We want to build an electric vacuum lifter for glass panes, hung from a crane hook. It's for glazing crews on building sites who still put big panes in with straps and too many hands. Plan on 300 a year. It lifts 400 kg, sometimes gripped up to 50 mm off centre. The crew picks a pane up flat, tilts it upright and turns it through a full circle, all by hand. It has to lock flat and upright, and at every quarter turn. The smallest pane it must grip fully is 1.0 × 0.85 m.

Safety comes first. At the weakest vacuum it works with before it warns, it must hold twice the load, flat and upright, on dry glass. A burst hose or a leaking pad must not drop the pane either. If the power goes, it keeps its grip for at least five minutes and sounds an alarm even with a dead main battery. One wrong press must never let a pane go. It runs on 12 V from its own battery, about 30 lifts between charges, and it lives outdoors in rain and dust.

Headroom is tight, so the hook can't sit more than 950 mm above a flat pane. Keep the lifter under 85 kg. Site hooks need an opening at least 50 mm wide and 60 mm high, and take a bar up to 22 mm thick. We'll sell extension arms with extra pads later. Those have 40 mm square shanks, 100 mm long, with a 10 mm hitch pin 50 mm from the shoulder, so leave somewhere to plug them in.

The designer's answer:

**What has to hold**

The pane weighs 3.9 kN. With about 70 kg of lifter the hook sees 4.6 kN, which I use for the steelwork. Upright is the hard case for the grip, because only friction carries the pane. I assume 0.5 on dry glass and an alarm at −65 kPa.

If one leak may not drop the pane, I need two separate vacuum circuits, each able to hold it. Each then needs 3.9 kN / (0.5 × 65 kPa) = 0.12 m². One pad per circuit would be 392 mm across, but losing one leaves the pane hanging by one end. Three per circuit would be 226 mm each, with half as many hoses and valves again. Two per circuit need 277 mm, and placed on a diagonal they still straddle the centre. So I take four 300 mm pads sealing at 286 mm. Each pulls 0.0642 m² × 65 kPa = 4.2 kN. Centred 550 × 453 mm apart, they cover 850 × 753 mm, inside the smallest pane.

**Where the pane tilts**

Rotation needs a spindle through the middle, and the tilt pin wants the same place. Above the spindle's screws, the pin would sit at least 169 mm over the glass, and an upright pane would load the latch with 3.9 kN × 169 mm = 660 N m. Beside the spindle it can sit at 116 mm, which gives 455 N m. I put it there, 52 mm behind the rotation axis. The price is that a flat pane no longer balances under the pin and needs a lock of its own.

The lift arm is 60 × 41 × 4 mm tube, set out from the pin so that it passes 25 mm over the handrail when the pane is upright. Its head cranks back to bring the bail nearer the load. Flat, the bail is 33 mm off the centre; upright, it is 135 mm off the glass. Moving it in to level the flat pane would put it further off upright, so this is a compromise. The tube is worst loaded upright, just above the cheeks: 4.6 kN × 170 mm / 9,300 mm³ = 84 MPa, fine for S235. The bail is 19 mm S355 bar with an opening of 60 × 71 mm.

**Two locks, one latch**

Two plates outside the arm's cheeks are joined by two rods. One rod is the pivot. As the pane comes upright, the other rides up a ramp and drops under a hardened catch on the swivel bar. It carries 455 N m / 96 mm = 4.7 kN, in line with the pivot, so load can't open it. The catch overhangs its two M8 screws, which see 4.7 × 40/20 = 9.4 kN, or 128 MPa.

Flat, the left plate's hook draws under a 12 mm dowel in the bar's side. With the pane 50 mm off centre, the moment is at most 4.6 kN × 52 mm + 3.9 kN × 50 mm = 435 N m, or 5.2 kN at 83 mm. The dowel bends at 5.2 kN × 18.4 mm / 170 mm³ = 560 MPa, so it must be a hardened one. One red knob frees both locks.

Upright, the arm and this knob pass over the end boxes, where a finger needs 25 mm. Lids 177 mm above the glass would leave it 18 mm under the arm, so they sit at 169 mm. The knob is 98 mm out from the tilt pin, because at 89 mm it would clear them by only 17 mm. Either gap is now 26 mm.

**Turning**

The swivel bar is milled from C45 and clamped on a 40 mm 42CrMo4 spindle by a cap with two M10 screws. The spindle runs in two opposed tapered roller bearings, 40 × 68 × 19 mm. Upright, the lower one sees about 4.6 kN × 71/25.5 = 13 kN, against a static rating of roughly 70 kN. Plain bushes would be simpler, but a nut can take all play out of tapered bearings.

I weld the hub into the loose centre plate and bore it afterwards, straight through, so that both seats stay in line. Circlips serve as shoulders. A sprung plunger drops into holes on a 100 mm radius: the four quarters and two extra positions at 45°. A pane 50 mm off centre puts 3.9 kN × 50/100 = 2 kN on it. A small cam lifts the plunger and stands on its nose to hold it up.

**Frame, rail and pads**

The frame is a 400 mm square of 50.8 mm tube with 4 mm walls. Four S355 pad arms leave it at 38°. Their 42.8 mm bore is the socket for the extension shanks, so the tube's size comes from the interface. A pad load of 2 kN at 95 mm makes only 18 MPa at the root. Upright it also twists the arm, which brings that to about 30 MPa.

The crew needs a handrail and the pads need a vacuum main. I make them one: 22 mm tube with 3 mm walls, in two identical bent halves with a solid bulkhead between, one half per circuit. Separate hoses all the way would leave more hose exposed. The front pad hoses cross under the frame, so that each half feeds a diagonal pair.

Each pad is NBR bonded to an aluminium core, with ribs that carry the pane by friction. A backing straddles the arm on a cross pin and rocks 4° each way to settle on the glass. At 1,200 backings a year, gravity die casting in A356 suits, given 2° of draft. A hand valve shuts off a pad that overhangs the pane.

Otherwise the processes are mostly sawing, laser cutting, bending, turning and milling, since 300 lifters don't repay more tooling. The rubber is the exception: its lip needs a mould.

**Vacuum and power**

Each circuit has its own bought 42 W diaphragm pump, check valve and 0.55 l reservoir. The release valves are shut without power, and their current passes through two buttons, so one press does nothing. A 9 V battery is to keep the vacuum switch, controller and 95 dB sounder alive when the main supply fails. The switch needs at least 8 V, which a part-used 9 V block doesn't give at 0.1 A, so the board still needs a step-up converter for it.

The main battery is 12 Ah. Thirty lifts with two minutes of pumping each, at no more than 8.5 A, take 8.5 Ah. At that current a lead-acid battery gives only about 60% of its rating, or 7 Ah, so this needs a test of the real pumping time. If that is near two minutes, the battery must grow. Pumps, reservoirs and electrics sit in four folded steel boxes on the frame, and the pendant is kept on the handrail, so no wire or hose crosses the tilt or the rotation.

**Putting it together**

Frame, handrail and three boxes are welded, leak tested and powder coated, with seats and threads masked. Then come bearings and spindle, swivel bar, lift arm and latch. Pumps, reservoirs, manifold and board follow, then pads, hoses and wires, with the lids last. Two wing screws open the battery lid, and a strap lifts the battery out. The pump box hangs on three bolts. The water traps' bowls unscrew to be emptied.

**Check against the brief**

- 400 kg: the steelwork above has room. The tube sees 84 of 235 MPa, and the dowel 560 of the roughly 1,800 MPa that its hardness gives. Proof load to be tested.
- Twice the load at the alarm level: met flat, but missed upright by about 2% at friction 0.5. Flat, 16.7 kN is 4.3 times, and the worst pad still has 3.3 times with the pane 50 mm off centre. Upright, the pane leans about 11° and hangs partly off the pads, which at twice the load leaves 7.6 kN of friction against 7.7 kN. With the pane 50 mm off centre the shortfall grows to about 4%. The friction is to be tested.
- One circuit lost: met flat, at 2.1 times centred and about 1.9 times with the pane 50 mm off centre. Upright at −65 kPa it is missed by about 2% with the pane centred, 3.78 kN of friction against 3.84 kN. Gripped 50 mm off centre and turned to 45°, one of the two pads left takes 57% of the load, and the shortfall grows to about 15%. At −70 kPa, where the pumps restart, a centred pane holds with 7% to spare, but that off-centre one is still about 8% short. The firmware isn't written, and the alarm level is the first thing to settle in it. The pads must grow to seal at 320 mm: at −65 kPa the worse of the two left then has 0.5 × (5.2 − 0.57 × 0.8) = 2.4 kN of friction against 2.2 kN, and all four have 9.7 kN against the 7.7 kN of the doubled load. The first leaves only about 8%, so the friction test must confirm the size. Each pad reaches 17 mm further, and to clear the boxes it must sit 25 mm further out on an arm that much longer; its rocking there is to be checked. The coiled hoses must then be laid anew, and the pendant needs another place on the handrail, because its low end would hit the rear left pad. They'd cover 923 × 818 mm and add a few kilos.
- Five minutes without power, rain and dust: to be tested.
- 30 lifts a charge: missed if each takes two minutes of pumping, 7 Ah against 8.5 Ah.
- Alarm with a dead main battery, and no release on one press: the circuit prevents such a release, but the alarm still needs the step-up converter. To be tested with the firmware.
- Smallest pane: met, 850 × 753 mm, and still met at 923 × 818 mm with the larger pads, but then only if it is gripped within 16 mm of its middle. The present pads allow 48 mm. If this pane too may be gripped 50 mm off centre, both miss and the pads must sit closer together; I have to ask the buyer.
- Hook height: met, 840 mm to the top of the bail against 950 mm.
- Mass: 70 kg rated. My piece-by-piece estimate comes nearer 76 kg. Under 85 kg either way. The larger pads and longer arms bring my estimate to about 80 kg, which leaves 5 kg for the damper, the guard and any larger battery; to be weighed.
- Hook opening and extension shanks: met. The opening is 60 × 71 mm against 50 × 60 mm, and its bar 19 mm against 22 mm. The 42.8 mm socket takes the 40 mm shank, with a 10.5 mm pin hole 50 mm in. The socket is free for about 109 mm against 100 mm.
- Locks flat, upright and at quarter turns: met, by the hook, the catch and the plunger's holes.
- Tilting by hand: possible, but heavy. With the latch pulled, a flat pane wants to swing to about 24° (52 mm over 116 mm), and holding it takes about 200 N at an edge 1 m away, or twice that if it is gripped 50 mm off centre. Holding it upright until the latch drops takes about 455 N there, so a full load needs two people. If they lose their grip the pane swings freely, so a hydraulic damper must go between lift arm and swivel bar; its force, weight and room are still to be worked out.

Some other weaknesses stay open. A centred flat pane hangs about 2° off level, and 50 mm off centre can add 3 to 4°; whether that is flat enough is for the buyer to say. The latch won't open under full load; the crew must first ease the pane off it. Upright, the latch plates still come within 10 mm of the frame between the swivel bar and the boxes, which can trap a finger. That spot needs a guard as well as a warning label, and hands belong on the handrail. There the turning arm passes only 9 mm over the pendant's coiled cord, which must be stowed lower.

The model below still lacks the larger pads on their longer arms, the damper, the guard, the lower cord and the step-up converter. I won't release the lifter for site use until all of them are in it.

design.py (build123d, millimetres) builds the pieces and their assembly, and ends with product, the parts list, where each made piece names the folder of its shop programs. Its other words: bodies: what moves as one, the first standing still; joins: how the copies of a body hold; joints: a tree, each at 0 in the pose drawn; after: joints that move first; holds_by: the pair that keeps a setting, or hand, or load; stops: copies that meet at the end of a range; followers: pushed along until they touch; springs: their two ends; cables: drawn only; order: each copy with the way it comes from, and how far; show: about six seconds of the product at work; stands: false if it is held, hung or bolted down; mounted: what a wall, door or bench holds; slings: cloth or cord fast to two bodies; in_place: wound, tied or threaded where it sits; carries: the load of its use; yearly: how many are made in a year; spec: the ratings, loads, sizes and flows of such a product; drives: what moves each axis; tools: tool points with their payload. Part 1 of 3:

FILE: design.py
"""Crane-hung vacuum glass lifter: four 300 mm pads, 400 kg, 12 V; tilted and turned by hand."""

from math import acos, cos, degrees, hypot, pi, radians, sin, tan

from build123d import *


# ---------------------------------------------------------------- sizes
SHEET, STRIP, PLATE, THICK_PLATE = 1.52, 3.04, 9.53, 12.7
TUBE, TUBE_WALL, TUBE_CORNER = 50.8, 4, 6

# Threads: pitch and tap drill by major diameter; G1/8 and G1/4 to ISO 228
G18, G14 = 9.73, 13.16
PITCH = {3: 0.5, 4: 0.7, 5: 0.8, 6: 1, 8: 1.25, 10: 1.5, 12: 1.75, 16: 1.5, 35: 1.5, G18: 0.907, G14: 1.337}
TAP_DRILL = {4: 3.3, 5: 4.2, 6: 5, 8: 6.8, 10: 8.5, 12: 10.2, G18: 8.8, G14: 11.8}
CLEAR = {3: 3.4, 4: 4.5, 5: 5.5, 6: 6.6, 8: 9, 10: 11}
THREAD_RELIEF = {8: (6.2, 2), 10: (7.9, 2.5), 35: (32.7, 2.5)}
CLINCH_HOLE, CLINCH_HEIGHT = {3: 4.2, 4: 5.4, 5: 6.4}, 2

# Frame
FRAME, FRAME_TOP = 400, 120
HALF, OPENING, FRAME_Z = FRAME / 2, FRAME - 2 * TUBE, FRAME_TOP - TUBE / 2
ARM_ANGLE, ARM_LENGTH = 38, 250
ARM_ROOT = HALF - TUBE / 2 / cos(radians(ARM_ANGLE))
PAD_X = 275
PAD_ALONG = (PAD_X - HALF) / cos(radians(ARM_ANGLE))
HITCH_D, HITCH_FROM_END = 10.5, 50
PLATE_TOP = 91
INDEX_R, INDEX_D, INDEX_ANGLES = 100, 23, (0, 45, 90, 135, 180, 270)
HANGER_BOLT_X, HANGER_BOLTS = HALF - TUBE / 2, (-103, 0, 103)
RIVET_NUT_HOLE, RIVET_NUT_LENGTH = 9, 14  # M6

# Hub and spindle; the seats take 32008 X tapered roller bearings, 40 x 68 x 19
BEARING_D, BEARING_BORE, BEARING_WIDTH, CUP_WIDTH = 68, 40, 19, 14.5
HUB_D, HUB_SPIGOT, HUB_BOTTOM, HUB_SEAT = 88, 80, 16, BEARING_D - 0.04  # seat P7
LOWER_SEAT, UPPER_SEAT = 53, 64
CIRCLIP, GROOVE_D, GROOVE_WIDTH = 2.5, 71, 2.65  # DIN 472, 68 x 2.5
GROOVES = (LOWER_SEAT + CIRCLIP - GROOVE_WIDTH, UPPER_SEAT - CIRCLIP)
SEAL_BORE, SEAL_WIDTH = 50, 7
JOURNAL_D, SLIDING_D, SPINDLE_END_D = BEARING_BORE + 0.02, BEARING_BORE - 0.02, BEARING_BORE - 0.03  # m5 for the upper cone, g6 for the lower
NUT_THREAD, NUT_D, NUT_HEIGHT, SPINDLE_STUD, ADJUSTMENT = 35, 50, 11, 15, 1
NUT_Z, COLLAR_Z = LOWER_SEAT - BEARING_WIDTH, UPPER_SEAT + BEARING_WIDTH
SPINDLE_SHOULDER = NUT_Z + ADJUSTMENT
CAP_D, CAP_THICK, CAP_SCREW_X, CAP_THREAD = 54, 12, 10, 20

# Swivel bar
BAR_WIDTH, BAR_BOTTOM, BAR_TOP, BAR_FRONT, BAR_REAR = 56, 94, 135, -128, 139
BAR_HEIGHT, SPINDLE_TOP = BAR_TOP - BAR_BOTTOM, BAR_TOP - 0.5
LUG_WIDTH, LUG_ROOT, FLAT_LUG, UPRIGHT_LUG = 78, 8.5, (-4, 12), (84, 100)
LUG_TOP, STEP_Y, STEP_Z = 120, 108, 132
TILT_Y, TILT_Z = 52, 116
TILT_D, TILT_PLAY, TILT_FLOAT, TILT_THREAD = 20, 0.1, 3, 20  # the float takes up the tolerance of the welded fork
TILT_BUSH = dict(bore=TILT_D, seat=24, length=22, flange_d=30, flange=1.25)
PRESS = 0.06  # a bush closes by about as much, which the play of its shaft allows for
CATCH_WIDTH, CATCH_HEIGHT, CATCH_PLAY, CATCH_THROAT, CATCH_BITE, CATCH_LAND, CATCH_RAMP = 40, 36, 2.5, 8.5, 9, 2, 30  # the play lets the rod swing in wherever the cut cheeks stop the tilt
CATCH_SCREW_X, CATCH_SCREW_Y, CATCH_THREAD, CATCH_BORE_D, CATCH_BORE = 11, 128, 16, 14, 11

# Index plunger and its cam
PLUNGER_D, PLUNGER_TIP, PLUNGER_BODY, PLUNGER_WAIST, PLUNGER_STEM = 21.8, 84, 21, 14, 12
PLUNGER_BORE, PLUNGER_ROOF, PLUNGER_GUIDE, PLUNGER_TRAVEL = 22, BAR_TOP - 6, 12.3, 11
KEYWAY_WIDTH, KEYWAY_DEPTH, KEY_PLAY, KEY_Z, KEY_SCREW, DOG_D, DOG = 4.2, 2.6, 0.3, 101, 16, 4, 3  # for a dog point screw ISO 4028 M6
KEYWAY_FLOOR = PLUNGER_D / 2 - KEYWAY_DEPTH
CAM_LOW, CAM_HIGH, CAM_NOSE, CAM_TAIL, CAM_WIDTH, CAM_CORNER = 7, 13, 17, 24, 26, 5
CAM_SLOT, CAM_SLOT_END, CAM_PIN, CAM_PIN_SEAT, CAM_PIN_HOLE, CAM_DIP, CAM_RISE = 12.4, 9.5, 6, 5.97, 6.2, 23, 98
CAM_Z, CAM_STEM_Z = BAR_TOP + CAM_LOW, (CAM_HIGH - CAM_LOW) / 2
KNOB_D, KNOB_FLAT, STEM_D, STEM_THREAD, INDEX_STEM, LATCH_STEM = 38, 17, 11.112, 12, 22, 32

# Lift arm; s runs up the arm from the tilt pin and t toward its outer face
LIFT_WIDTH, LIFT_DEPTH, LIFT_FACE, LIFT_FOOT, LIFT_TOP, LIFT_HEAD = 60.325, 41.275, 120, 106, 634, 113
LIFT_T, LIFT_KNEE = LIFT_FACE - LIFT_DEPTH / 2, LIFT_TOP - LIFT_DEPTH / 2
BAIL_D, BAIL_T, BAIL_FOOT, BAIL_TOP = 19.05, 19, 578, 724
BAIL_R = (LIFT_WIDTH + BAIL_D) / 2
BAIL_LEG = BAIL_TOP - BAIL_FOOT - BAIL_R - BAIL_D / 2
CHEEK_NOSE, CHEEK_END, CHEEK_INSET, WEB_LENGTH = 20, 190, 4, 66
CHEEK_KNEE, CHEEK_HEEL = Vector(LIFT_FOOT, LIFT_FACE - CHEEK_INSET), Vector(BAR_TOP - TILT_Z, TILT_Y - FLAT_LUG[0] + 2)
CHEEK_OUT = LIFT_WIDTH / 2 + PLATE
TILT_END = CHEEK_OUT + TILT_FLOAT / 2

# Tilt latch: its rod locks the pane upright and the hook on its link locks it flat; in between the operator holds it
LATCH_S, LATCH_PIVOT_T, LATCH_LINK, LATCH_SWING = 96, 72, 48, 26
LATCH_ROD_T = LATCH_PIVOT_T - LATCH_LINK
LATCH_IN, LATCH_PLATE, LATCH_HOLE, LINK_THICK = 42.4, 24, 10.1, 7.94
ROD_D, ROD_PLAY, ROD_END, ROD_THREAD = 14, 0.1, 27, 22
LATCH_BUSH = dict(bore=ROD_D, seat=18, length=9, flange_d=24, flange=1.25)
LATCH_KNOB, SPRING_STUD, SPRING_PIN, SPRING_X = (200, 98), (108, 103), (290, 99), 60.5  # upright, the knob clears the end boxes by a finger
KEEPER_S, KEEPER_T, KEEPER_D, KEEPER_LENGTH, KEEPER_IN = 7, 83, 12, 55, 29  # a dowel pin ISO 8734 in the bar's left side
KEEPER_SEAT, KEEPER_PILOT, KEEPER_REAMED, KEEPER_DRILLED = KEEPER_D - 0.03, KEEPER_D - 0.3, KEEPER_IN + 1, KEEPER_IN + 3
KEEPER = Vector(-BAR_WIDTH / 2, TILT_Y - KEEPER_T, TILT_Z + KEEPER_S)
NOSE_PLAY, NOSE_BITE, NOSE_LAND, NOSE_DEPTH, NOSE_RAMP, NOSE_SHANK, NOSE_ROUND = 1, 7, 3, 20, 55, 20, 5  # the link's hook
LATCH_SPARE = 1  # the rod stays so far off the cheeks while the spring presses the hook on the keeper pin

# Springs: wire, outside diameter, working coils, free and fitted length
HOOK = 3.8  # from the end of a hook to the middle of its stud
LATCH_SPRING = dict(wire=1.8, outer=12, active_coils=78, free_length=162,
                    fitted_length=round(hypot(SPRING_PIN[0] - SPRING_STUD[0], SPRING_PIN[1] - SPRING_STUD[1]) + 2 * HOOK, 1))
INDEX_SPRING = dict(wire=1.6, outer=18, active_coils=4, free_length=33, fitted_length=PLUNGER_ROOF - PLUNGER_TIP - PLUNGER_BODY)

# Handrail, which is also the vacuum main
RAIL_D, RAIL_WALL, RAIL_BEND, RAIL_Z = 22.225, 3, 45, 158
RAIL_X, RAIL_FRONT, RAIL_REAR, RAIL_BACK, RAIL_ANGLE, RAIL_LEG = 368, -160, 176, 388, 48, 210
RAIL_WAY = Vector(-cos(radians(RAIL_ANGLE)), sin(radians(RAIL_ANGLE)))
RAIL_IN = Vector(-RAIL_WAY.Y, RAIL_WAY.X)
RAIL_PLUG_D, RAIL_PLUG_LENGTH, RAIL_PLUG_HEAD = 16, 6, 3
RAIL_PATH = [Vector(RAIL_X, RAIL_FRONT) + Vector(RAIL_WAY.X, -RAIL_WAY.Y) * RAIL_LEG, Vector(RAIL_X, RAIL_FRONT), Vector(RAIL_X, RAIL_REAR),
             Vector(RAIL_X, RAIL_REAR) + RAIL_WAY * ((RAIL_BACK - RAIL_REAR) / RAIL_WAY.Y), Vector(RAIL_PLUG_HEAD / 2, RAIL_BACK)]
PORT_Y, FEED_ALONG, PORT_HOLE = 112, 235, 10
RAIL_PORTS = [(Vector(RAIL_X, -PORT_Y), Vector(-1, 0)), (Vector(RAIL_X, PORT_Y), Vector(-1, 0)), (RAIL_PATH[2] + RAIL_WAY * FEED_ALONG, RAIL_IN)]
POST_D, POST_LENGTH = 19.05, 31
BOSS_D, BOSS_LENGTH, BOSS_SPIGOT_D, BOSS_SPIGOT, BOSS_BORE, PORT_THREAD = 15, 17, 9.8, 3, 5, 7.5

# Pads; u runs out along the arm and v across it
PAD_D, PAD_HEIGHT, PAD_SHOULDER, PAD_SEAL, PAD_FACE = 300, 36, 128, 135, 8
PAD_RIBS, PAD_RIB_WIDTH, PAD_RIB_Z, PAD_CHANNEL = (30, 78, 96, 114), 8, 3, 6
CORE_D, CORE_TOP, SCREEN_D, SCREEN_THICK = 236, 29, 22, 2
BACK_D, BACK_TOP, DRAFT = 200, 42, 2
BACK_SCREW_R, BACK_SCREW_ANGLES = 80, (45, 90, 135, 225, 270, 315)
ARCH_HALF, ARCH_TOP, ARCH_IN, ARCH_OUT = 86, 110, 25.5, 39.5
GUSSET_U, GUSSET_THICK, GUSSET_TOP, GUSSET_TOE = 30, 8, 80, 66
PAD_STOP_U, PAD_STOP_D, PAD_STOP_TOP, PAD_ROCK = 80, 18, 63, 4
PAD_SPRING_U, PAD_SPIGOT_D, PAD_SPIGOT = 42, 11, 6
PAD_SPRING = dict(wire=2, outer=16, active_coils=5, free_length=34, fitted_length=round(FRAME_TOP - TUBE - BACK_TOP, 1))
PAD_PORT_V, PAD_PORT_CLEAR, PAD_VALVE_Z, PAD_VALVE_ANGLE, PAD_VALVE_AT, PAD_VALVE = 57, 19, 66, 30, 10, 40
PAD_PIN_D, PAD_PIN_HOLE, PAD_PIN_GRIP, PAD_PIN_HEAD_D, PAD_PIN_FLATS, PAD_PIN_HEAD, PAD_PIN_END = 11.9, 12, 77.2, 20, 17, 5, 15

# Boxes
BOX_BOTTOM, RELIEF, SEAM = 38, 1, 0.2
FLOOR = BOX_BOTTOM + SHEET
END_WIDTH, END_DEPTH, END_TOP, END_FLAT, END_EAVE, END_LIP = 260, 170, 169, 116, 109, 20  # low enough for a finger under the upright arm
END_WALL = END_DEPTH - SHEET - SEAM
END_FLANGE, END_SCREW_X, END_SCREW_Y = 18, 120, (10, 107)
END_SCREWS = [(side * END_SCREW_X, y) for side in (-1, 1) for y in END_SCREW_Y]
LIP_SCREWS, LIP_SCREW_Z = (-110, -37, 37, 110), 97
SIDE_WIDTH, SIDE_LENGTH, SIDE_TOP, SKIRT, LID_PLAY, LID_NOTCH = 126, 178, 170, 30, 1, 4.5
TUB_WIDTH, TUB_LENGTH, TUB_TOP = SIDE_WIDTH - 2 * (SHEET + LID_PLAY), SIDE_LENGTH - 2 * (SHEET + LID_PLAY), SIDE_TOP - SHEET - 2
BATTERY_BOX_X, PUMP_BOX_X = -HALF - TUB_WIDTH / 2, HALF + STRIP + TUB_WIDTH / 2
PUMP_LID_X, BATTERY_LID_Y, WING_SCREW_Z, WING_SCREW_HOLE = PUMP_BOX_X - LID_PLAY, LID_PLAY, 152, 7
PUMP_LID_SCREWS, PUMP_SCREW_Z = (-50, 50), 128  # low enough for a driver to pass under the handrail
HANGER_LENGTH, HANGER_EDGE, HANGER_FOOT = 230, 160, 75

# Control panel, measured across the sloped face
FACEPLATE_WIDTH, FACEPLATE_HEIGHT, FACEPLATE = 256, 74, 0.76
BUTTONS, BUTTON_HOLE, BUTTON_DEPTH = (21, -28, -77), 22, 34
SWITCH_X, SWITCH_HOLE, SWITCH_DEPTH, SWITCH_PORTS = 70, 36, 32, (-8, 8)
METER_X, METER_HOLE, METER_DEPTH = 110, (20, 42), 18
PANEL = Plane(origin=(0, (END_FLAT + END_DEPTH) / 2, (END_TOP + END_EAVE) / 2), x_dir=(1, 0, 0), z_dir=(0, END_TOP - END_EAVE, END_DEPTH - END_FLAT))
SOUNDER_X, CHARGE_X, OUTLET_Z = 90, -90, 64  # in the outer wall
BACKUP_X, BACKUP_Y, BACKUP_SCREW_Y = 46, 54, 32
BACKUP_SCREWS = [(BACKUP_X, BACKUP_Y + side * BACKUP_SCREW_Y) for side in (-1, 1)]
BACKUP, SNAP_D, SNAP, SNAP_X, HOLDER_WALL, HOLDER_END = (26.5, 46.5, 17.5), 6, 2, 6.35, 1.5, 6  # a 9 V block to IEC 6LR61
BOARD_SIZE, BOARD_THICK, BOARD_Y, STANDOFF = (132, 96), 1.6, 112, 10
BOARD_HOLES = [(x, y) for x in (-60, 60) for y in (-42, 42)]
BOARD_FACE, SOCKET_ROW = BOX_BOTTOM + STANDOFF + BOARD_THICK, 41
BATTERY_PIN = 1.5 * 3.96  # from the middle of the battery's four-way JST VH socket to its outer pins
SOCKETS = dict(battery=(14, -35.6), charger=(36, -30), left_pump=(-10, -29.5), right_pump=(-38, -29.5), pendant=(59, 12), sounder=(-59, 0),
               **{name: (x, SOCKET_ROW) for name, x in dict(meter=-48, right_valve=-36, vacuum=-20, backup=-3, power=11, suction=23, left_valve=36, release=48).items()})

# What the boxes hold
HOSE_D, HOSE_BORE, HOSE_BEND, PILOT_D, PILOT_BORE = 8, 5, 20, 4, 2.5
SOCKET_DEPTH, FITTING_D, STRAIGHT_LENGTH, ELBOW_RISE, ELBOW_REACH = 13, 14, 18, 12, 20
MANIFOLD, MANIFOLD_LENGTH, MANIFOLD_Y, MANIFOLD_BORE = 31.75, 140, 42, 62
HOSE_Z = FLOOR + MANIFOLD / 2
TANK_PORT_X, VALVE_X, SENSOR_X, PUMP_PORT_X, VALVE_HEIGHT = 54, 36, 13, -26, 50
MANIFOLD_SCREWS, MANIFOLD_THREAD = [(-30, 10), (30, 10)], 10
TANK_D, TANK_WALL, TANK_LENGTH, TANK_CAP, TANK_CAP_THICK, TANK_Y, TANK_PITCH = 70, 2, 190, 72, 15, 84, 80
TANK_FEET = [(side * (TANK_LENGTH - TANK_CAP_THICK) / 2, side * 20) for side in (-1, 1)]
TANK_HOSE_X = TANK_LENGTH / 2 + ELBOW_RISE
PUMP_X, PUMP_Y, PUMP_HEAD, PUMP_INLET_Z, PUMP_MOTOR_END, PUMP_MOTOR_Z = (235, 292), -52, 52, 92, 85, 36
PUMP_FEET = [(x, y) for x in (-18, 18) for y in (-14, 66)]
CHECK_LENGTH, FILTER_LENGTH, BOWL_D, BOWL_REACH = 24, 28, 26, 42
BULKHEAD_Z, BULKHEAD_HOLE, BULKHEAD_IN = 146, 14, 16
BATTERY, BATTERY_PAD, PAD_SQUEEZED, BATTERY_TABS, CRADLE_Z, CRADLE = (98, 151, 95), (40, 90, 25), 17, (25, -62), 80, 8
BATTERY_X, BATTERY_Z = -HALF - TUB_WIDTH + SHEET + BATTERY[0] / 2, FLOOR + PAD_SQUEEZED
STRAP_WIDTH, STRAP_THICK, BIGHT = 25, 1.2, 13
FUSE_HOLDER, FUSE_Z = (14, 44, 26), 125
GROMMET_D, GROMMET_HOLE, GROMMET_BORE = 19, 14, 9
BATTERY_LEAD_X, BATTERY_LEAD_Y, PUMP_LEAD_X, PUMP_LEAD_Y, PUMP_HOSE_Y = -111, 60, 111, 69, 46
CONTROL_GROMMETS = (BATTERY_LEAD_X, -TANK_PORT_X, PUMP_PORT_X, TANK_PORT_X, PUMP_LEAD_X)
FRONT_GROMMETS = (-TANK_HOSE_X, TANK_HOSE_X)
CLIP_X, CLIP_Z, GLAND_Y, GLAND_Z = 76, 72, 22, 96
LANES, CROSSING_X, CROSSING_RISE = (-95, -116), 60, 5.5  # where the two front pad hoses pass each other under the frame

# Coiled hoses, by pad: the angle of the coil's axis to the side rail, the straight lead at its inner end, and its turns
COIL_R, COIL_PITCH, COIL_DROP_X = 20, 8.6, 334
COIL_LAYS = ((26, 32, 13.5), (34, 28, 14.5), (58, 22, 14.5), (34, 40, 13.5))

# Pendant, tied under the handrail with its buttons up; x runs from the rail toward its cord
PENDANT, PENDANT_HEAD, PENDANT_SEAM, PENDANT_LUGS, PENDANT_LUG_D = (190, 54, 48), 26, 18, (-145, -78, -11), 10
PENDANT_BUTTONS, PENDANT_BUTTON_D, PENDANT_WELL = (-50, -77, -104, -131), 20, 2
PENDANT_ALONG, PENDANT_SLANT, PENDANT_BOOT, CORD_D = 188, 30, 44, 8
HANK_R, HANK_ENDS, HANK_LAY = 26, (-88, -58), 8.5  # the cord's spare turns lie on the handrail, two wide and two high
TIE_WIDTH, TIE_THICK, TIE_HEAD, TIE_TAIL = 4.8, 1.2, (8, 6, 5), 40  # the rail tie's tail stands off

SUB, MIN_Z = Mode.SUBTRACT, (Align.CENTER, Align.CENTER, Align.MIN)
UP, DOWN = (0, 0, 1), (0, 0, -1)


# ---------------------------------------------------------------- features
def drum(d, z0, z1, mode=Mode.ADD):
    """A cylinder along z at the current locations."""
    with Locations((0, 0, z0)):
        Cylinder(d / 2, z1 - z0, align=MIN_Z, mode=mode)


def block(x, y, z0, z1, mode=Mode.ADD):
    with Locations((0, 0, z0)):
        Box(x, y, z1 - z0, align=MIN_Z, mode=mode)


def hexagon(across_flats, z0, z1, mode=Mode.ADD):
    with BuildPart(mode=Mode.PRIVATE) as prism:
        with BuildSketch(Plane.XY.offset(z0)):
            RegularPolygon(across_flats / 2, 6, major_radius=False)
        extrude(amount=z1 - z0)
    add(prism.part, mode=mode)


def drilled(d, depth):
    """A blind hole down from the current locations, with the drill's point."""
    drum(d, -depth, 0, SUB)
    with Locations((0, 0, -depth)):
        Cone(0, d / 2, d / 2 / tan(radians(59)), align=(Align.CENTER, Align.CENTER, Align.MAX), mode=SUB)


def tap_drill_depth(d, thread):
    return round(thread + 3 * PITCH[d])


def tapped(d, thread, depth=None):
    drilled(TAP_DRILL[d], depth or tap_drill_depth(d, thread))
    drum(d, -thread, 0, SUB)


def threaded_end(d, length):
    """A stud up from the current locations, with a relief at its shoulder."""
    neck, width = THREAD_RELIEF[d]
    drum(neck, 0, width)
    drum(d, width, length)


def rims(builder, *circles):
    """The round edges about z with these diameters and heights."""
    edges = builder.edges().filter_by(GeomType.CIRCLE)
    return [e for e in edges for d, z in circles if abs(2 * e.radius - d) < 1e-3 and (e.arc_center - Vector(0, 0, z)).length < 1e-3]


def facing(at, way, x_dir=None):
    """A place whose z points that way."""
    return Location(Plane(origin=tuple(at), x_dir=x_dir and tuple(x_dir), z_dir=tuple(way)))


def tube_section(width, height):
    with BuildSketch(mode=Mode.PRIVATE) as section:
        RectangleRounded(width, height, TUBE_CORNER)
        RectangleRounded(width - 2 * TUBE_WALL, height - 2 * TUBE_WALL, TUBE_CORNER - TUBE_WALL, mode=SUB)
    return section.sketch


def folded(corners, t):
    """The section of a sheet whose outside runs through these corners, turning left; the inside radius is t."""
    outer = [Vector(*c) for c in corners]
    normals = [(b - a).normalized().rotate(Axis.Z, 90) for a, b in zip(outer, outer[1:])]
    inner = [p + (m + n) * (t / (1 + m.dot(n))) for p, m, n in zip(outer, normals[:1] + normals, normals + normals[-1:])]
    with BuildSketch(mode=Mode.PRIVATE) as section:
        Polygon(*outer, *reversed(inner), align=None)
        for side, radius in ((inner, t), (outer, 2 * t)):
            fillet([v for v in section.vertices() if any((Vector(v) - p).length < 1e-6 for p in side[1:-1])], radius)
    return section.sketch


def tray(width, length, height):
    """A floor with four walls folded up, and a relief at each corner. The welds that close the corners are left out"""
    root = 2 * SHEET + RELIEF
    with BuildPart(mode=Mode.PRIVATE) as pan:
        for plane, across, along in ((Plane.XZ, width, length), (Plane.YZ, length, width)):
            section = folded([(-across / 2, root), (-across / 2, 0), (across / 2, 0), (across / 2, root)], SHEET)
            extrude(plane * section, along / 2 - 2 * SHEET, both=True)
        with GridLocations(width - SHEET, 0, 2, 1):
            block(SHEET, length, root, height)
        with GridLocations(0, length - SHEET, 1, 2):
            block(width - 2 * (SHEET + SEAM), SHEET, root, height)
    return pan.part


def wall_holes(d, way, *places):
    with Locations(*[facing(at, way) for at in places]):
        Cylinder(d / 2, 4 * SHEET, mode=SUB)


# ---------------------------------------------------------------- frame
def make_end_rail():
    with BuildPart() as rail:
        extrude(Plane.YZ * tube_section(TUBE, TUBE), HALF, both=True)
    return rail.part


def make_side_rail():
    """Drilled for the pump box's rivet nuts; the left one lies with its holes down, as vents."""
    with BuildPart() as rail:
        extrude(Plane.YZ * tube_section(TUBE, TUBE), OPENING / 2, both=True)
        with Locations(*[(x, 0, TUBE / 2) for x in HANGER_BOLTS]):
            drum(RIVET_NUT_HOLE, -2 * TUBE_WALL, 0, SUB)
    return rail.part


def pad_arm(hand):
    """Mitred against the frame; its open end is the socket for an extension."""
    with BuildPart() as arm:
        extrude(Plane.YZ.offset(-TUBE) * tube_section(TUBE, TUBE), ARM_LENGTH + TUBE, dir=(1, 0, 0))
        split(bisect_by=Plane(origin=(0, 0, 0), z_dir=(cos(radians(ARM_ANGLE)), -hand * sin(radians(ARM_ANGLE)), 0)))
        for x, d in ((PAD_ALONG, PAD_PIN_HOLE), (ARM_LENGTH - HITCH_FROM_END, HITCH_D)):
            with Locations(facing((x, 0, 0), (0, 1, 0))):
                Cylinder(d / 2, 2 * TUBE, mode=SUB)
        with Locations(*[(PAD_ALONG + side * PAD_SPRING_U, 0, -TUBE / 2) for side in (-1, 1)]):
            drum(6, 0, 2 * TUBE_WALL, SUB)  # spring seats
    return arm.part


def make_pad_arm_a():
    return pad_arm(1)


def make_pad_arm_b():
    return pad_arm(-1)


def make_centre_plate():
    with BuildPart() as plate:
        with BuildSketch():
            RectangleRounded(OPENING, OPENING, 3)
            Circle((HUB_SPIGOT + 0.4) / 2, mode=SUB)
            with Locations(*[Vector(INDEX_R, 0).rotate(Axis.Z, a) for a in INDEX_ANGLES]):
                Circle(INDEX_D / 2, mode=SUB)
        extrude(amount=PLATE)
    return plate.part


def make_hub():
    """Bored straight through, so both seats are in line; a circlip behind each cup is its shoulder."""
    top = PLATE_TOP - HUB_BOTTOM
    with BuildPart() as hub:
        drum(HUB_D, 0, top - PLATE)
        drum(HUB_SPIGOT, 0, top)
        drum(HUB_SEAT, 0, top, SUB)
        with Locations(*[(0, 0, z - HUB_BOTTOM) for z in GROOVES]):
            drum(GROOVE_D, 0, GROOVE_WIDTH, SUB)
        chamfer(rims(hub, (HUB_D, 0), (HUB_SPIGOT, top), (HUB_SEAT, 0), (HUB_SEAT, top)), 1)
    return hub.part


def make_handrail_half():
    with BuildPart() as rail:
        with BuildLine() as path:
            FilletPolyline(*RAIL_PATH, radius=RAIL_BEND)
        with BuildSketch(Plane(origin=RAIL_PATH[0], z_dir=RAIL_PATH[1] - RAIL_PATH[0])):
            Circle(RAIL_D / 2)
            Circle(RAIL_D / 2 - RAIL_WALL, mode=SUB)
        sweep(path=path.line)
        with Locations(*[facing(at, way) for at, way in RAIL_PORTS]):
            drum(PORT_HOLE, 0, RAIL_D, SUB)
    return rail.part


def make_rail_post():
    with BuildPart() as post:
        drum(POST_D, 0, POST_LENGTH)
        with Locations(facing((0, 0, RAIL_Z - FRAME_TOP), (0, 1, 0))):
            Cylinder(RAIL_D / 2, 2 * POST_D, mode=SUB)
    return post.part


def make_rail_plug():
    with BuildPart() as plug:
        drum(RAIL_PLUG_D, -RAIL_PLUG_LENGTH, 0)
        drum(RAIL_D, 0, RAIL_PLUG_HEAD)
        chamfer(rims(plug, (RAIL_PLUG_D, -RAIL_PLUG_LENGTH), (RAIL_D, RAIL_PLUG_HEAD)), 1)
    return plug.part


def make_rail_bulkhead():
    """Joins the two halves and keeps the two vacuum circuits apart"""
    end = RAIL_PLUG_LENGTH + RAIL_PLUG_HEAD / 2
    with BuildPart() as bulkhead:
        Cylinder(RAIL_PLUG_D / 2, 2 * end)
        Cylinder(RAIL_D / 2, RAIL_PLUG_HEAD)
        chamfer(rims(bulkhead, (RAIL_PLUG_D, -end), (RAIL_PLUG_D, end)), 1)
    return bulkhead.part


def make_port_boss():
    with BuildPart() as boss:
        drum(BOSS_SPIGOT_D, -BOSS_SPIGOT, 0)
        drum(BOSS_D, 0, BOSS_LENGTH)
        chamfer(rims(boss, (BOSS_SPIGOT_D, -BOSS_SPIGOT), (BOSS_D, BOSS_LENGTH)), 0.5)
        drum(BOSS_BORE, -BOSS_SPIGOT, BOSS_LENGTH, SUB)
        with Locations((0, 0, BOSS_LENGTH)):
            tapped(G18, PORT_THREAD)
    return boss.part


# ---------------------------------------------------------------- swivel
def make_spindle():
    """The upper cone is pressed against the collar, on which the seal runs; the lower one slides, and a nut sets the preload."""
    foot = SPINDLE_SHOULDER - SPINDLE_STUD
    with BuildPart() as spindle:
        with Locations(facing((0, 0, SPINDLE_SHOULDER), DOWN)):
            threaded_end(NUT_THREAD, SPINDLE_STUD)
        drum(SLIDING_D, SPINDLE_SHOULDER, UPPER_SEAT)
        drum(JOURNAL_D, UPPER_SEAT, COLLAR_Z)
        drum(SEAL_BORE, COLLAR_Z, BAR_BOTTOM)
        drum(SPINDLE_END_D, BAR_BOTTOM, SPINDLE_TOP)
        chamfer(rims(spindle, (NUT_THREAD, foot), (SLIDING_D, SPINDLE_SHOULDER), (SEAL_BORE, BAR_BOTTOM), (SPINDLE_END_D, SPINDLE_TOP)), 1)
        with Locations((-CAP_SCREW_X, 0, SPINDLE_TOP), (CAP_SCREW_X, 0, SPINDLE_TOP)):
            tapped(10, CAP_THREAD)
    return spindle.part


def make_spindle_cap():
    with BuildPart() as cap:
        drum(CAP_D, 0, CAP_THICK)
        chamfer(rims(cap, (CAP_D, 0), (CAP_D, CAP_THICK)), 1)
        with GridLocations(2 * CAP_SCREW_X, 0, 2, 1):
            Hole(CLEAR[10] / 2)
    return cap.part


def bar_outline():
    with BuildSketch(mode=Mode.PRIVATE) as outline:
        with Locations((0, (BAR_FRONT + BAR_REAR) / 2)):
            Rectangle(BAR_WIDTH, BAR_REAR - BAR_FRONT)
        for near, far in (FLAT_LUG, UPRIGHT_LUG):
            with Locations((0, (near + far) / 2)):
                Rectangle(LUG_WIDTH, far - near)
        roots = [v for v in outline.vertices() if abs(abs(v.X) - BAR_WIDTH / 2) < 1e-6 and BAR_FRONT < v.Y < BAR_REAR]
        corners = [v for v in outline.vertices() if v not in roots]
        fillet(corners, 1.5)
        fillet([v for v in outline.vertices() if any((Vector(v) - Vector(r)).length < 1e-6 for r in roots)], LUG_ROOT)
    return outline.sketch


def make_swivel_bar():
    """Its front lugs stop the lift arm with the pane flat, its rear lugs with the pane upright; the catch sits in the step at its end, the keeper pin in its side."""
    with BuildPart() as bar:
        extrude(bar_outline(), BAR_HEIGHT)
        with Locations((0, (STEP_Y + BAR_REAR) / 2)):
            block(LUG_WIDTH, BAR_REAR - STEP_Y, STEP_Z - BAR_BOTTOM, BAR_HEIGHT, SUB)
        with Locations(*[(side * (BAR_WIDTH + LUG_WIDTH) / 2, sum(UPRIGHT_LUG) / 2) for side in (-1, 1)]):
            block(LUG_WIDTH, UPRIGHT_LUG[1] - UPRIGHT_LUG[0] + 3 * LUG_ROOT, LUG_TOP - BAR_BOTTOM, BAR_HEIGHT, SUB)
        drum(BEARING_BORE, 0, BAR_HEIGHT, SUB)
        chamfer(rims(bar, (BEARING_BORE, 0)), 0.5)
        with Locations(facing((0, TILT_Y, TILT_Z - BAR_BOTTOM), (1, 0, 0))):
            Cylinder(TILT_BUSH["seat"] / 2, LUG_WIDTH, mode=SUB)
        with Locations(facing(KEEPER - (0, 0, BAR_BOTTOM), (-1, 0, 0))):
            drilled(KEEPER_PILOT, KEEPER_DRILLED)
            drum(KEEPER_SEAT, -KEEPER_REAMED, 0, SUB)
        with Locations((0, -INDEX_R)):
            drum(PLUNGER_BORE, 0, PLUNGER_ROOF - BAR_BOTTOM, SUB)
            drum(PLUNGER_GUIDE, 0, BAR_HEIGHT, SUB)
        with Locations(facing((0, BAR_FRONT, KEY_Z - BAR_BOTTOM), (0, -1, 0))):
            drum(6, BAR_FRONT + INDEX_R, 0, SUB)
        with Locations(*[facing((side * CATCH_SCREW_X, CATCH_SCREW_Y, 0), DOWN) for side in (-1, 1)]):
            CounterBoreHole(CLEAR[8] / 2, CATCH_BORE_D / 2, CATCH_BORE)
    return bar.part


def catch_outline():
    """A hook, measured from the tilt axis. Its ramp swings the latch aside, and the rod drops under its nose.
    The nose pulls the rod in line with the latch's pivot, so no load opens the latch."""
    front, throat, tip = STEP_Y - TILT_Y, BAR_REAR - TILT_Y, LATCH_S + CATCH_BITE
    foot, under = STEP_Z - TILT_Z, LATCH_ROD_T + ROD_D / 2 + CATCH_PLAY
    top, land = foot + CATCH_HEIGHT, under + CATCH_LAND
    with BuildSketch(mode=Mode.PRIVATE) as outline:
        Polygon((front, foot), (throat, foot), (throat, under), (tip, under), (tip, land), (tip - (top - land) / tan(radians(CATCH_RAMP)), top), (front, top), align=None)
        fillet([v for v in outline.vertices() if (Vector(v) - Vector(throat, under)).length < 1e-6], CATCH_THROAT)
        fillet(outline.vertices().group_by(Axis.Y)[-1], 6)
        fillet(outline.vertices().group_by(Axis.X)[-1], 1)
    return outline.sketch


def make_catch():
    with BuildPart() as catch:
        extrude(Plane.YZ * catch_outline(), CATCH_WIDTH / 2, both=True)
        with Locations(*[facing((side * CATCH_SCREW_X, CATCH_SCREW_Y - TILT_Y, STEP_Z - TILT_Z), DOWN) for side in (-1, 1)]):
            tapped(8, CATCH_THREAD)
    return catch.part


def make_plunger():
    """Its keyway keeps the index lever square to the bar."""
    stop, pin = PLUNGER_ROOF - PLUNGER_TRAVEL - PLUNGER_TIP, CAM_Z - PLUNGER_TIP
    with BuildPart() as plunger:
        drum(PLUNGER_D, 0, PLUNGER_BODY)
        drum(PLUNGER_WAIST, PLUNGER_BODY, stop)
        drum(PLUNGER_STEM, stop, pin + CAM_LOW - 0.5)
        chamfer(rims(plunger, (PLUNGER_D, 0), (PLUNGER_STEM, pin + CAM_LOW - 0.5)), 1)
        with Locations(facing((0, 0, pin), (0, 1, 0))):
            Cylinder(CAM_PIN_HOLE / 2, PLUNGER_D, mode=SUB)
        with Locations((0, -PLUNGER_D / 2)):
            block(KEYWAY_WIDTH, 2 * KEYWAY_DEPTH, 0, PLUNGER_BODY, SUB)
    return plunger.part


def cam_outline():
    with BuildSketch(mode=Mode.PRIVATE) as outline:
        Polygon((-CAM_NOSE, -CAM_LOW), (CAM_TAIL, -CAM_LOW), (CAM_TAIL, CAM_HIGH), (-CAM_NOSE, CAM_HIGH), align=None)
        fillet(outline.vertices().group_by(Axis.X)[0], CAM_CORNER)
        fillet(outline.vertices().group_by(Axis.X)[-1], 1.5)
    return outline.sketch


def make_index_cam():
    """Pressed down, its tail lifts the plunger while it is held; raised, it goes over centre and stands on its nose."""
    with BuildPart() as cam:
        extrude(Plane.XZ * cam_outline(), CAM_WIDTH / 2, both=True)
        with Locations(((CAM_SLOT_END - CAM_NOSE) / 2, 0)):
            block(CAM_SLOT_END + CAM_NOSE, CAM_SLOT, -CAM_LOW, CAM_HIGH, SUB)
        with Locations(facing((0, 0, 0), (0, 1, 0))):
            Cylinder(CAM_PIN_SEAT / 2, CAM_WIDTH, mode=SUB)
        with Locations(facing((0, 0, CAM_STEM_Z), (1, 0, 0))):
            drum(8, CAM_SLOT_END, CAM_TAIL, SUB)
    return cam.part


def knob_stem(free):
    with BuildPart() as stem:
        drum(STEM_D, 0, free)
        with Locations((0, 0, free), Rot(180, 0, 0)):
            threaded_end(8, STEM_THREAD)
        chamfer(rims(stem, (8, -STEM_THREAD), (8, free + STEM_THREAD)), 1)
    return stem.part


def make_index_stem():
    return knob_stem(INDEX_STEM)


def make_latch_stem():
    return knob_stem(LATCH_STEM)


def coil_spring(spring):
    with BuildPart() as coil:
        drum(spring["outer"], 0, spring["fitted_length"])
        drum(spring["outer"] - 2 * spring["wire"], 0, spring["fitted_length"], SUB)
    return coil.part


def make_index_spring():
    return coil_spring(INDEX_SPRING)


# ---------------------------------------------------------------- lift arm and latch
def make_lift_tube():
    with BuildPart() as tube:
        extrude(Plane.YZ.offset(LIFT_FOOT + STRIP) * tube_section(LIFT_DEPTH, LIFT_WIDTH), LIFT_TOP - LIFT_FOOT, dir=(1, 0, 0))
        split(bisect_by=Plane(origin=(LIFT_KNEE, 0, 0), z_dir=(-1, 1, 0)))
        with Locations((SPRING_PIN[0], SPRING_PIN[1] - LIFT_T, -LIFT_WIDTH / 2)):
            drum(RIVET_NUT_HOLE, 0, 2 * TUBE_WALL, SUB)
    return tube.part


def make_lift_head():
    with BuildPart() as head:
        extrude(Plane.YZ.offset(-LIFT_DEPTH / 2) * tube_section(LIFT_DEPTH, LIFT_WIDTH), LIFT_HEAD - STRIP, dir=(1, 0, 0))
        split(bisect_by=Plane(origin=(0, 0, 0), z_dir=(1, 1, 0)))
    return head.part


def make_tube_cap():
    with BuildPart() as cap:
        with BuildSketch():
            RectangleRounded(LIFT_WIDTH - TUBE_WALL, LIFT_DEPTH - TUBE_WALL, TUBE_CORNER - TUBE_WALL / 2)
        extrude(amount=STRIP)
    return cap.part


def make_bail():
    with BuildPart() as bail:
        with BuildLine() as path:
            Line((0, -BAIL_R), (BAIL_LEG, -BAIL_R))
            JernArc((BAIL_LEG, -BAIL_R), (1, 0), BAIL_R, 180)
            Line((BAIL_LEG, BAIL_R), (0, BAIL_R))
        with BuildSketch(Plane.YZ):
            with Locations((-BAIL_R, 0)):
                Circle(BAIL_D / 2)
        sweep(path=path.line)
    return bail.part


def make_cheek():
    """Two of its edges land on the bar's lugs; the notch ends the swing of the free latch both ways."""
    upright = LUG_TOP - TILT_Z
    shut, wide = LATCH_S - ROD_D / 2 - LATCH_SPARE, LATCH_S + LATCH_LINK * sin(radians(LATCH_SWING)) + ROD_D / 2
    inner, roof, tooth = LIFT_FACE - LIFT_DEPTH + CHEEK_INSET, LATCH_ROD_T + ROD_D, LATCH_ROD_T - 2
    heel, toe = Vector(0, CHEEK_NOSE).rotate(Axis.Z, 10), Vector(CHEEK_NOSE, 0).rotate(Axis.Z, -20)
    with BuildPart() as cheek:
        with BuildSketch() as outline:
            with BuildLine():
                ThreePointArc(heel, (-CHEEK_NOSE, 0), toe)
                Polyline(toe, (CHEEK_NOSE + 3, upright), (60, upright), (shut, LATCH_ROD_T - 10), (shut, roof), (wide, roof), (wide, tooth), (wide + 10, tooth), (142, inner),
                         (CHEEK_END, inner), (CHEEK_END, CHEEK_KNEE.Y), CHEEK_KNEE, CHEEK_HEEL, (CHEEK_HEEL.X, TILT_Y - FLAT_LUG[1] - LUG_ROOT - 2), heel)
            make_face()
            fillet([v for v in outline.vertices() if abs(v.Y - roof) < 1e-6 or v.X > wide + 1], 5)
            Circle(TILT_D / 2, mode=SUB)
            with Locations((LATCH_S, LATCH_PIVOT_T)):
                Circle(LATCH_BUSH["seat"] / 2, mode=SUB)
        extrude(amount=PLATE)
    return cheek.part


def make_arm_web():
    """Closes the front of the fork below the tube, flush with the cheeks' slanted edges."""
    with BuildPart() as web:
        with BuildSketch():
            Rectangle(WEB_LENGTH, LIFT_WIDTH, align=(Align.MIN, Align.CENTER))
        extrude(amount=STRIP)
    return web.part


def make_tilt_pin():
    """Its screws tighten on its ends and not on the cheeks, so tilting doesn't undo them."""
    with BuildPart() as pin:
        Cylinder((TILT_D - TILT_PLAY) / 2, 2 * TILT_END)
        chamfer(pin.edges().filter_by(GeomType.CIRCLE), 0.8)
        with Locations((0, 0, TILT_END), facing((0, 0, -TILT_END), DOWN)):
            tapped(12, TILT_THREAD)
    return pin.part


def flanged_bush(bore, seat, length, flange_d, flange):
    with BuildPart() as bush:
        drum(seat + PRESS, -length, 0)
        drum(flange_d, 0, flange)
        drum(bore, -length, flange, SUB)
        chamfer(rims(bush, (seat + PRESS, -length), (bore, -length), (bore, flange)), 0.5)
    return bush.part


def make_tilt_bush():
    return flanged_bush(**TILT_BUSH)


def make_latch_bush():
    return flanged_bush(**LATCH_BUSH)


def make_latch_rod():
    with BuildPart() as rod:
        Cylinder((ROD_D - ROD_PLAY) / 2, 2 * LATCH_IN)
        Cylinder(5, 2 * (LATCH_IN + ROD_END))
        chamfer(rims(rod, (10, -LATCH_IN - ROD_END), (10, LATCH_IN + ROD_END)), 1)
        chamfer(rims(rod, (ROD_D - ROD_PLAY, -LATCH_IN), (ROD_D - ROD_PLAY, LATCH_IN)), 0.3)
    return rod.part


def latch_plate(spine, thread, thick):
    """A flat bar along the spine, from the catch rod past the pivot to a tapped hole."""
    with BuildPart() as plate:
        with BuildSketch():
            with BuildLine():
                FilletPolyline((LATCH_S, LATCH_ROD_T), *spine, radius=LATCH_PLATE * 0.75)
                offset(amount=LATCH_PLATE / 2)
            make_face()
            with Locations((LATCH_S, LATCH_ROD_T), (LATCH_S, LATCH_PIVOT_T)):
                Circle(LATCH_HOLE / 2, mode=SUB)
            with Locations(spine[-1]):
                Circle(thread / 2, mode=SUB)
        extrude(amount=thick)
    return plate.part


def make_latch_lever():
    return latch_plate([(LATCH_S, LATCH_KNOB[1]), LATCH_KNOB], 8, THICK_PLATE)


def hook_outline():
    """Laid out from the keeper pin, x away from the latch's pivot. The seat is square to that line, so no load opens the latch;
    the ramp swings the hook aside as the pane comes flat, and the spring draws it under the pin until its throat presses on it."""
    reach = Vector(KEEPER_S - LATCH_S, KEEPER_T - LATCH_PIVOT_T)
    throat, seat = KEEPER_D / 2, KEEPER_D / 2 + NOSE_PLAY
    back, land, end = throat + NOSE_SHANK, seat + NOSE_LAND, seat + NOSE_DEPTH
    with BuildSketch(mode=Mode.PRIVATE) as outline:
        Polygon((-reach.length, throat), (seat, throat), (seat, -NOSE_BITE), (land, -NOSE_BITE), (end, (end - land) * tan(radians(NOSE_RAMP)) - NOSE_BITE),
                (seat, back), (-reach.length, back), align=None)
        fillet([v for v in outline.vertices() if v.X > 0 and v.Y > 0], NOSE_ROUND)
        fillet(outline.vertices().group_by(Axis.Y)[0], 1)
    return facing((KEEPER_S, KEEPER_T, 0), UP, reach) * outline.sketch


def make_latch_link():
    """Takes the spring, and hooks under the keeper pin with the pane flat."""
    plate = latch_plate([(LATCH_S, LATCH_PIVOT_T + LATCH_PLATE / 2), SPRING_STUD], 6, LINK_THICK)
    with BuildPart() as link:
        add(plate)
        extrude(hook_outline(), LINK_THICK, dir=UP)
        fillet([e for e in link.edges().filter_by(Axis.Z) if abs(e.center().X - LATCH_S + LATCH_PLATE / 2) < 1e-6 and LATCH_ROD_T < e.center().Y < LATCH_PIVOT_T], 5)
        with Locations((LATCH_S, LATCH_PIVOT_T)):
            Hole(LATCH_HOLE / 2)
    return link.part


def make_latch_spring():
    coil = coil_spring(LATCH_SPRING)
    with BuildPart() as spring:
        add(coil)
        with Locations(*[facing((0, 0, z), (0, 1, 0)) for z in (HOOK, LATCH_SPRING["fitted_length"] - HOOK)]):
            Cylinder(3.05, LATCH_SPRING["outer"], mode=SUB)  # the eyes of its hooks
    return spring.part


# ---------------------------------------------------------------- pads
BACK_SCREWS = [Vector(BACK_SCREW_R, 0).rotate(Axis.Z, a) for a in BACK_SCREW_ANGLES]


def make_pad_rubber():
    """Bonded round the core. The lip seals; the ribs, crossed by air channels, carry the pane by friction."""
    rim, core, recess, under = PAD_D / 2, CORE_D / 2, BACK_D / 2 + 1, CORE_TOP - THICK_PLATE
    with BuildPart() as rubber:
        with BuildSketch(Plane.XZ) as section:
            Polygon((0, PAD_FACE), (PAD_SHOULDER - 2, PAD_FACE), (PAD_SEAL + 8, 0), (rim, 0), (rim, 3), (PAD_SEAL + 2, 16), (PAD_SHOULDER, PAD_HEIGHT),
                    (recess, PAD_HEIGHT), (recess, CORE_TOP), (core, CORE_TOP), (core, under), (0, under), align=None)
            fillet([v for v in section.vertices() if PAD_SHOULDER - 3 < v.X < PAD_SEAL + 3], 12)
        revolve(axis=Axis.Z)
        with BuildSketch(Plane.XY.offset(PAD_RIB_Z)):
            for r in reversed(PAD_RIBS):
                Circle(r + PAD_RIB_WIDTH / 2)
                Circle(r - PAD_RIB_WIDTH / 2, mode=SUB)
            for angle in (0, 45, 90, 135):
                Rectangle(PAD_D, PAD_CHANNEL, rotation=angle, mode=SUB)
        extrude(amount=PAD_FACE - PAD_RIB_Z)
        with Locations((0, PAD_PORT_V)):
            drum(SCREEN_D - 0.6, 0, under, SUB)
    return rubber.part


def make_pad_core():
    with BuildPart() as core:
        drum(CORE_D, 0, THICK_PLATE)
        with Locations(*BACK_SCREWS):
            Hole(5)
        with Locations((0, PAD_PORT_V)):
            Hole(G14 / 2)
    return core.part


def backing_casting():
    """A disc with two arched cheeks that straddle the arm, as it leaves the die but for the stock on its underside."""
    lean, rise = tan(radians(DRAFT)), ARCH_TOP - BACK_TOP
    with BuildPart(mode=Mode.PRIVATE) as cheek:
        with BuildSketch(Plane.XZ):
            with BuildLine():
                Bezier((-ARCH_HALF, BACK_TOP), (0, BACK_TOP + 2 * rise), (ARCH_HALF, BACK_TOP))
                Line((-ARCH_HALF, BACK_TOP), (ARCH_HALF, BACK_TOP))
            make_face()
        extrude(amount=ARCH_OUT, dir=(0, 1, 0))
        split(bisect_by=Plane(origin=(0, ARCH_IN, BACK_TOP), z_dir=(0, 1, -lean)))
        split(bisect_by=Plane(origin=(0, ARCH_OUT, BACK_TOP), z_dir=(0, -1, -lean)))
    with BuildPart(mode=Mode.PRIVATE) as gusset:
        middle = (ARCH_IN + ARCH_OUT) / 2
        with BuildSketch(Plane.YZ):
            Polygon((middle, BACK_TOP), (GUSSET_TOE, BACK_TOP), (middle, GUSSET_TOP), align=None)
        extrude(amount=GUSSET_THICK, both=True)
        for side in (-1, 1):
            split(bisect_by=Plane(origin=(side * GUSSET_THICK / 2, 0, BACK_TOP), z_dir=(-side, 0, -lean)))
    with BuildPart() as backing:
        with BuildSketch(Plane.XY.offset(CORE_TOP)):
            Circle(BACK_D / 2)
        extrude(amount=BACK_TOP - CORE_TOP, taper=DRAFT)
        fillet(backing.edges().filter_by(GeomType.CIRCLE).sort_by(Axis.Z)[-1], 2)
        for u, d, top in ((PAD_STOP_U, PAD_STOP_D, PAD_STOP_TOP), (PAD_SPRING_U, PAD_SPIGOT_D, BACK_TOP + PAD_SPIGOT)):
            with Locations((-u, 0, BACK_TOP), (u, 0, BACK_TOP)):
                Cone(d / 2, d / 2 - lean * (top - BACK_TOP), top - BACK_TOP, align=MIN_Z)
        with PolarLocations(0, 2):
            add(cheek.part)
            with GridLocations(2 * GUSSET_U, 0, 2, 1):
                add(gusset.part)
        deck = max((f for f in backing.faces().filter_by(Plane.XY) if f.center().Z > CORE_TOP), key=lambda f: f.area)
        fillet([e for wire in deck.inner_wires() for e in wire.edges() if e.length > (pi * PAD_SPIGOT_D + 1 if e.is_closed else 20)], 2)
    return backing.part

def make_pad_backing():
    casting = backing_casting()
    with BuildPart() as backing:
        add(casting)
        with Locations(*BACK_SCREWS):
            drum(CLEAR[10], CORE_TOP, BACK_TOP, SUB)
        with Locations((0, PAD_PORT_V)):
            drum(PAD_PORT_CLEAR, CORE_TOP, BACK_TOP, SUB)
        with Locations(facing((0, 0, FRAME_Z), (0, 1, 0))):
            Cylinder(PAD_PIN_HOLE / 2, 2 * ARCH_OUT, mode=SUB)
    return backing.part


def make_pad_pin():
    """The nut tightens on its shoulder, so the pad stays free to rock."""
    with BuildPart() as pin:
        drum(PAD_PIN_HEAD_D, -PAD_PIN_HEAD, 0)
        drum(PAD_PIN_D, 0, PAD_PIN_GRIP)
        with Locations((0, 0, PAD_PIN_GRIP)):
            threaded_end(10, PAD_PIN_END)
        chamfer(rims(pin, (PAD_PIN_HEAD_D, -PAD_PIN_HEAD), (10, PAD_PIN_GRIP + PAD_PIN_END)), 1)
        with GridLocations(0, PAD_PIN_FLATS + PAD_PIN_HEAD_D, 1, 2):
            block(PAD_PIN_HEAD_D, PAD_PIN_HEAD_D, -PAD_PIN_HEAD, 0, SUB)
    return pin.part


def make_pad_spring():
    return coil_spring(PAD_SPRING)


# ---------------------------------------------------------------- boxes; an end box's y runs out from the frame
def end_tub():
    under, front = END_TOP - SHEET, END_EAVE - 4
    root = under - 2 * SHEET - RELIEF
    pan = tray(END_WIDTH, END_WALL, under - BOX_BOTTOM)
    with BuildPart() as tub:
        with Locations((0, END_WALL / 2, BOX_BOTTOM)):
            add(pan)
        split(bisect_by=PANEL.offset(-SHEET - SEAM), keep=Keep.BOTTOM)
        with Locations((0, END_WALL)):
            block(END_WIDTH - 2 * SHEET, 4 * SHEET, front, END_TOP, SUB)
        for side in (-1, 1):
            with Locations((side * (END_WIDTH - SHEET) / 2, END_WALL / 2)):
                block(SHEET, END_WALL, root + RELIEF / 2, END_TOP, SUB)
        flange = folded([(END_WIDTH / 2, root), (END_WIDTH / 2, under), (END_WIDTH / 2 - END_FLANGE, under)], SHEET)
        for section in (flange, flange.mirror(Plane.YZ)):
            extrude(Plane.XZ.offset(-2 * SHEET) * section, END_FLAT - 4 * SHEET, dir=(0, 1, 0))
        wall_holes(CLINCH_HOLE[4], UP, *[(x, y, under) for x, y in END_SCREWS])
    return tub.part


def make_control_tub():
    blank = end_tub()
    with BuildPart() as tub:
        add(blank)
        wall_holes(GROMMET_HOLE, (0, 1, 0), *[(x, 0, HOSE_Z) for x in CONTROL_GROMMETS])
        wall_holes(GROMMET_HOLE, (1, 0, 0), *[(side * END_WIDTH / 2, MANIFOLD_Y, HOSE_Z) for side in (-1, 1)])
        wall_holes(16.2, (1, 0, 0), (-END_WIDTH / 2, GLAND_Y, GLAND_Z))
        wall_holes(CLINCH_HOLE[4], (0, 1, 0), *[(x, END_WALL, LIP_SCREW_Z) for x in LIP_SCREWS])
        wall_holes(CLEAR[5], UP, *[(x, MANIFOLD_Y + y, FLOOR) for x, y in MANIFOLD_SCREWS])
        wall_holes(CLINCH_HOLE[3], UP, *[(x, BOARD_Y + y, FLOOR) for x, y in BOARD_HOLES])
        wall_holes(BUTTON_HOLE + 0.2, (0, 1, 0), *[(x, END_WALL, OUTLET_Z) for x in (SOUNDER_X, CHARGE_X)])
    return tub.part


def make_front_tub():
    blank = end_tub()
    with BuildPart() as tub:
        add(blank)
        wall_holes(GROMMET_HOLE, (0, 1, 0), *[(-x, 0, HOSE_Z) for x in FRONT_GROMMETS])
        wall_holes(CLEAR[5], UP, *[(x, TANK_Y + side * TANK_PITCH / 2 + y, FLOOR) for side in (-1, 1) for x, y in TANK_FEET])
    return tub.part


def make_front_lid():
    with BuildPart() as lid:
        extrude(Plane.YZ * folded([(END_DEPTH, END_EAVE - END_LIP), (END_DEPTH, END_EAVE), (END_FLAT, END_TOP), (0, END_TOP)], SHEET), END_WIDTH / 2, both=True)
        wall_holes(CLEAR[4], UP, *[(x, y, END_TOP) for x, y in END_SCREWS])
    return lid.part


def panel_openings(play=0):
    with BuildSketch(mode=Mode.PRIVATE) as openings:
        with Locations(*[(x, 0) for x in BUTTONS]):
            Circle(BUTTON_HOLE / 2 + 0.1)
        with Locations((SWITCH_X, 0)):
            Rectangle(SWITCH_HOLE + play, SWITCH_HOLE + play)
        with Locations((METER_X, 0)):
            Rectangle(METER_HOLE[0] + play, METER_HOLE[1] + play)
    return openings.sketch


def make_control_lid():
    blank = make_front_lid()
    with BuildPart() as lid:
        add(blank)
        extrude(PANEL * panel_openings(), 2 * SHEET, both=True, mode=SUB)
        wall_holes(CLEAR[4], (0, 1, 0), *[(x, END_DEPTH, LIP_SCREW_Z) for x in LIP_SCREWS])
        wall_holes(CLEAR[3], UP, *[(x, y, END_TOP) for x, y in BACKUP_SCREWS])
    return lid.part


def make_faceplate():
    with BuildPart() as plate:
        with BuildSketch():
            RectangleRounded(FACEPLATE_WIDTH, FACEPLATE_HEIGHT, 3)
            add(panel_openings(1), mode=SUB)
        extrude(amount=FACEPLATE)
    return plate.part


def side_tub(inward):
    """The wall toward the frame ends just inside the lid's short skirt, so that it clears the brake's punch."""
    pan = tray(TUB_WIDTH, TUB_LENGTH, TUB_TOP - BOX_BOTTOM)
    with BuildPart() as tub:
        with Locations((0, 0, BOX_BOTTOM)):
            add(pan)
        with Locations((inward * (TUB_WIDTH - SHEET) / 2, 0)):
            block(SHEET + SEAM, TUB_LENGTH, SIDE_TOP - SKIRT + 3, TUB_TOP, SUB)
    return tub.part


def make_battery_tub():
    blank = side_tub(1)
    with BuildPart() as tub:
        add(blank)
        wall_holes(CLINCH_HOLE[5], (0, 1, 0), (0, -TUB_LENGTH / 2, WING_SCREW_Z))
        wall_holes(WING_SCREW_HOLE, (0, 1, 0), (0, TUB_LENGTH / 2, WING_SCREW_Z - (WING_SCREW_HOLE - 5) / 2))
        wall_holes(GROMMET_HOLE, (1, 0, 0), (TUB_WIDTH / 2, BATTERY_LEAD_Y, HOSE_Z))
    return tub.part


def make_pump_tub():
    blank = side_tub(-1)
    with BuildPart() as tub:
        add(blank)
        wall_holes(CLINCH_HOLE[4], (1, 0, 0), *[(TUB_WIDTH / 2, y, PUMP_SCREW_Z) for y in PUMP_LID_SCREWS])
        wall_holes(GROMMET_HOLE, (1, 0, 0), *[(-TUB_WIDTH / 2, y, HOSE_Z) for y in (PUMP_HOSE_Y, PUMP_LEAD_Y)])
        wall_holes(BULKHEAD_HOLE + 0.2, (0, 1, 0), (PUMP_X[0] - PUMP_BOX_X, TUB_LENGTH / 2, BULKHEAD_Z))
        wall_holes(CLEAR[4], UP, *[(at - PUMP_BOX_X + x, PUMP_Y + y, FLOOR) for at in PUMP_X for x, y in PUMP_FEET])
    return tub.part


def side_lid(inward):
    """A hood that covers its tub down to the floor; toward the frame it has only a short skirt."""
    pan = tray(SIDE_WIDTH, SIDE_LENGTH, SIDE_TOP - BOX_BOTTOM)
    with BuildPart() as lid:
        with Locations(Location((0, 0, SIDE_TOP), (180, 0, 0))):
            add(pan)
        with Locations((inward * (SIDE_WIDTH - LID_NOTCH) / 2, 0)):
            block(LID_NOTCH, SIDE_LENGTH, BOX_BOTTOM, SIDE_TOP - SKIRT, SUB)
    return lid.part


def make_battery_lid():
    """The front wing screw clamps it to the tub. The rear one tightens on a nut in the lid and stands in the tub's hole as a pin, which leaves the play free."""
    hood = side_lid(1)
    with BuildPart() as lid:
        add(hood)
        wall_holes(CLEAR[5], (0, 1, 0), (0, -SIDE_LENGTH / 2, WING_SCREW_Z))
        wall_holes(CLINCH_HOLE[5], (0, 1, 0), (0, SIDE_LENGTH / 2, WING_SCREW_Z))
    return lid.part


def make_pump_lid():
    """Its rear skirt is short too, and notched for the hose fitting."""
    hood = side_lid(-1)
    with BuildPart() as lid:
        add(hood)
        with Locations((0, (SIDE_LENGTH - SHEET) / 2)):
            block(SIDE_WIDTH - 2 * SHEET - SEAM, SHEET, BOX_BOTTOM, SIDE_TOP - SKIRT, SUB)
        wall_holes(CLEAR[4], (1, 0, 0), *[(SIDE_WIDTH / 2, y, PUMP_SCREW_Z) for y in PUMP_LID_SCREWS])
        with BuildSketch(Plane.XZ.offset(-SIDE_LENGTH / 2)):
            with Locations((PUMP_X[0] - PUMP_LID_X, BULKHEAD_Z - SKIRT / 2)):
                SlotCenterToCenter(SKIRT, BULKHEAD_HOLE + 8, rotation=90)
        extrude(amount=2 * SHEET, both=True, mode=SUB)
    return lid.part
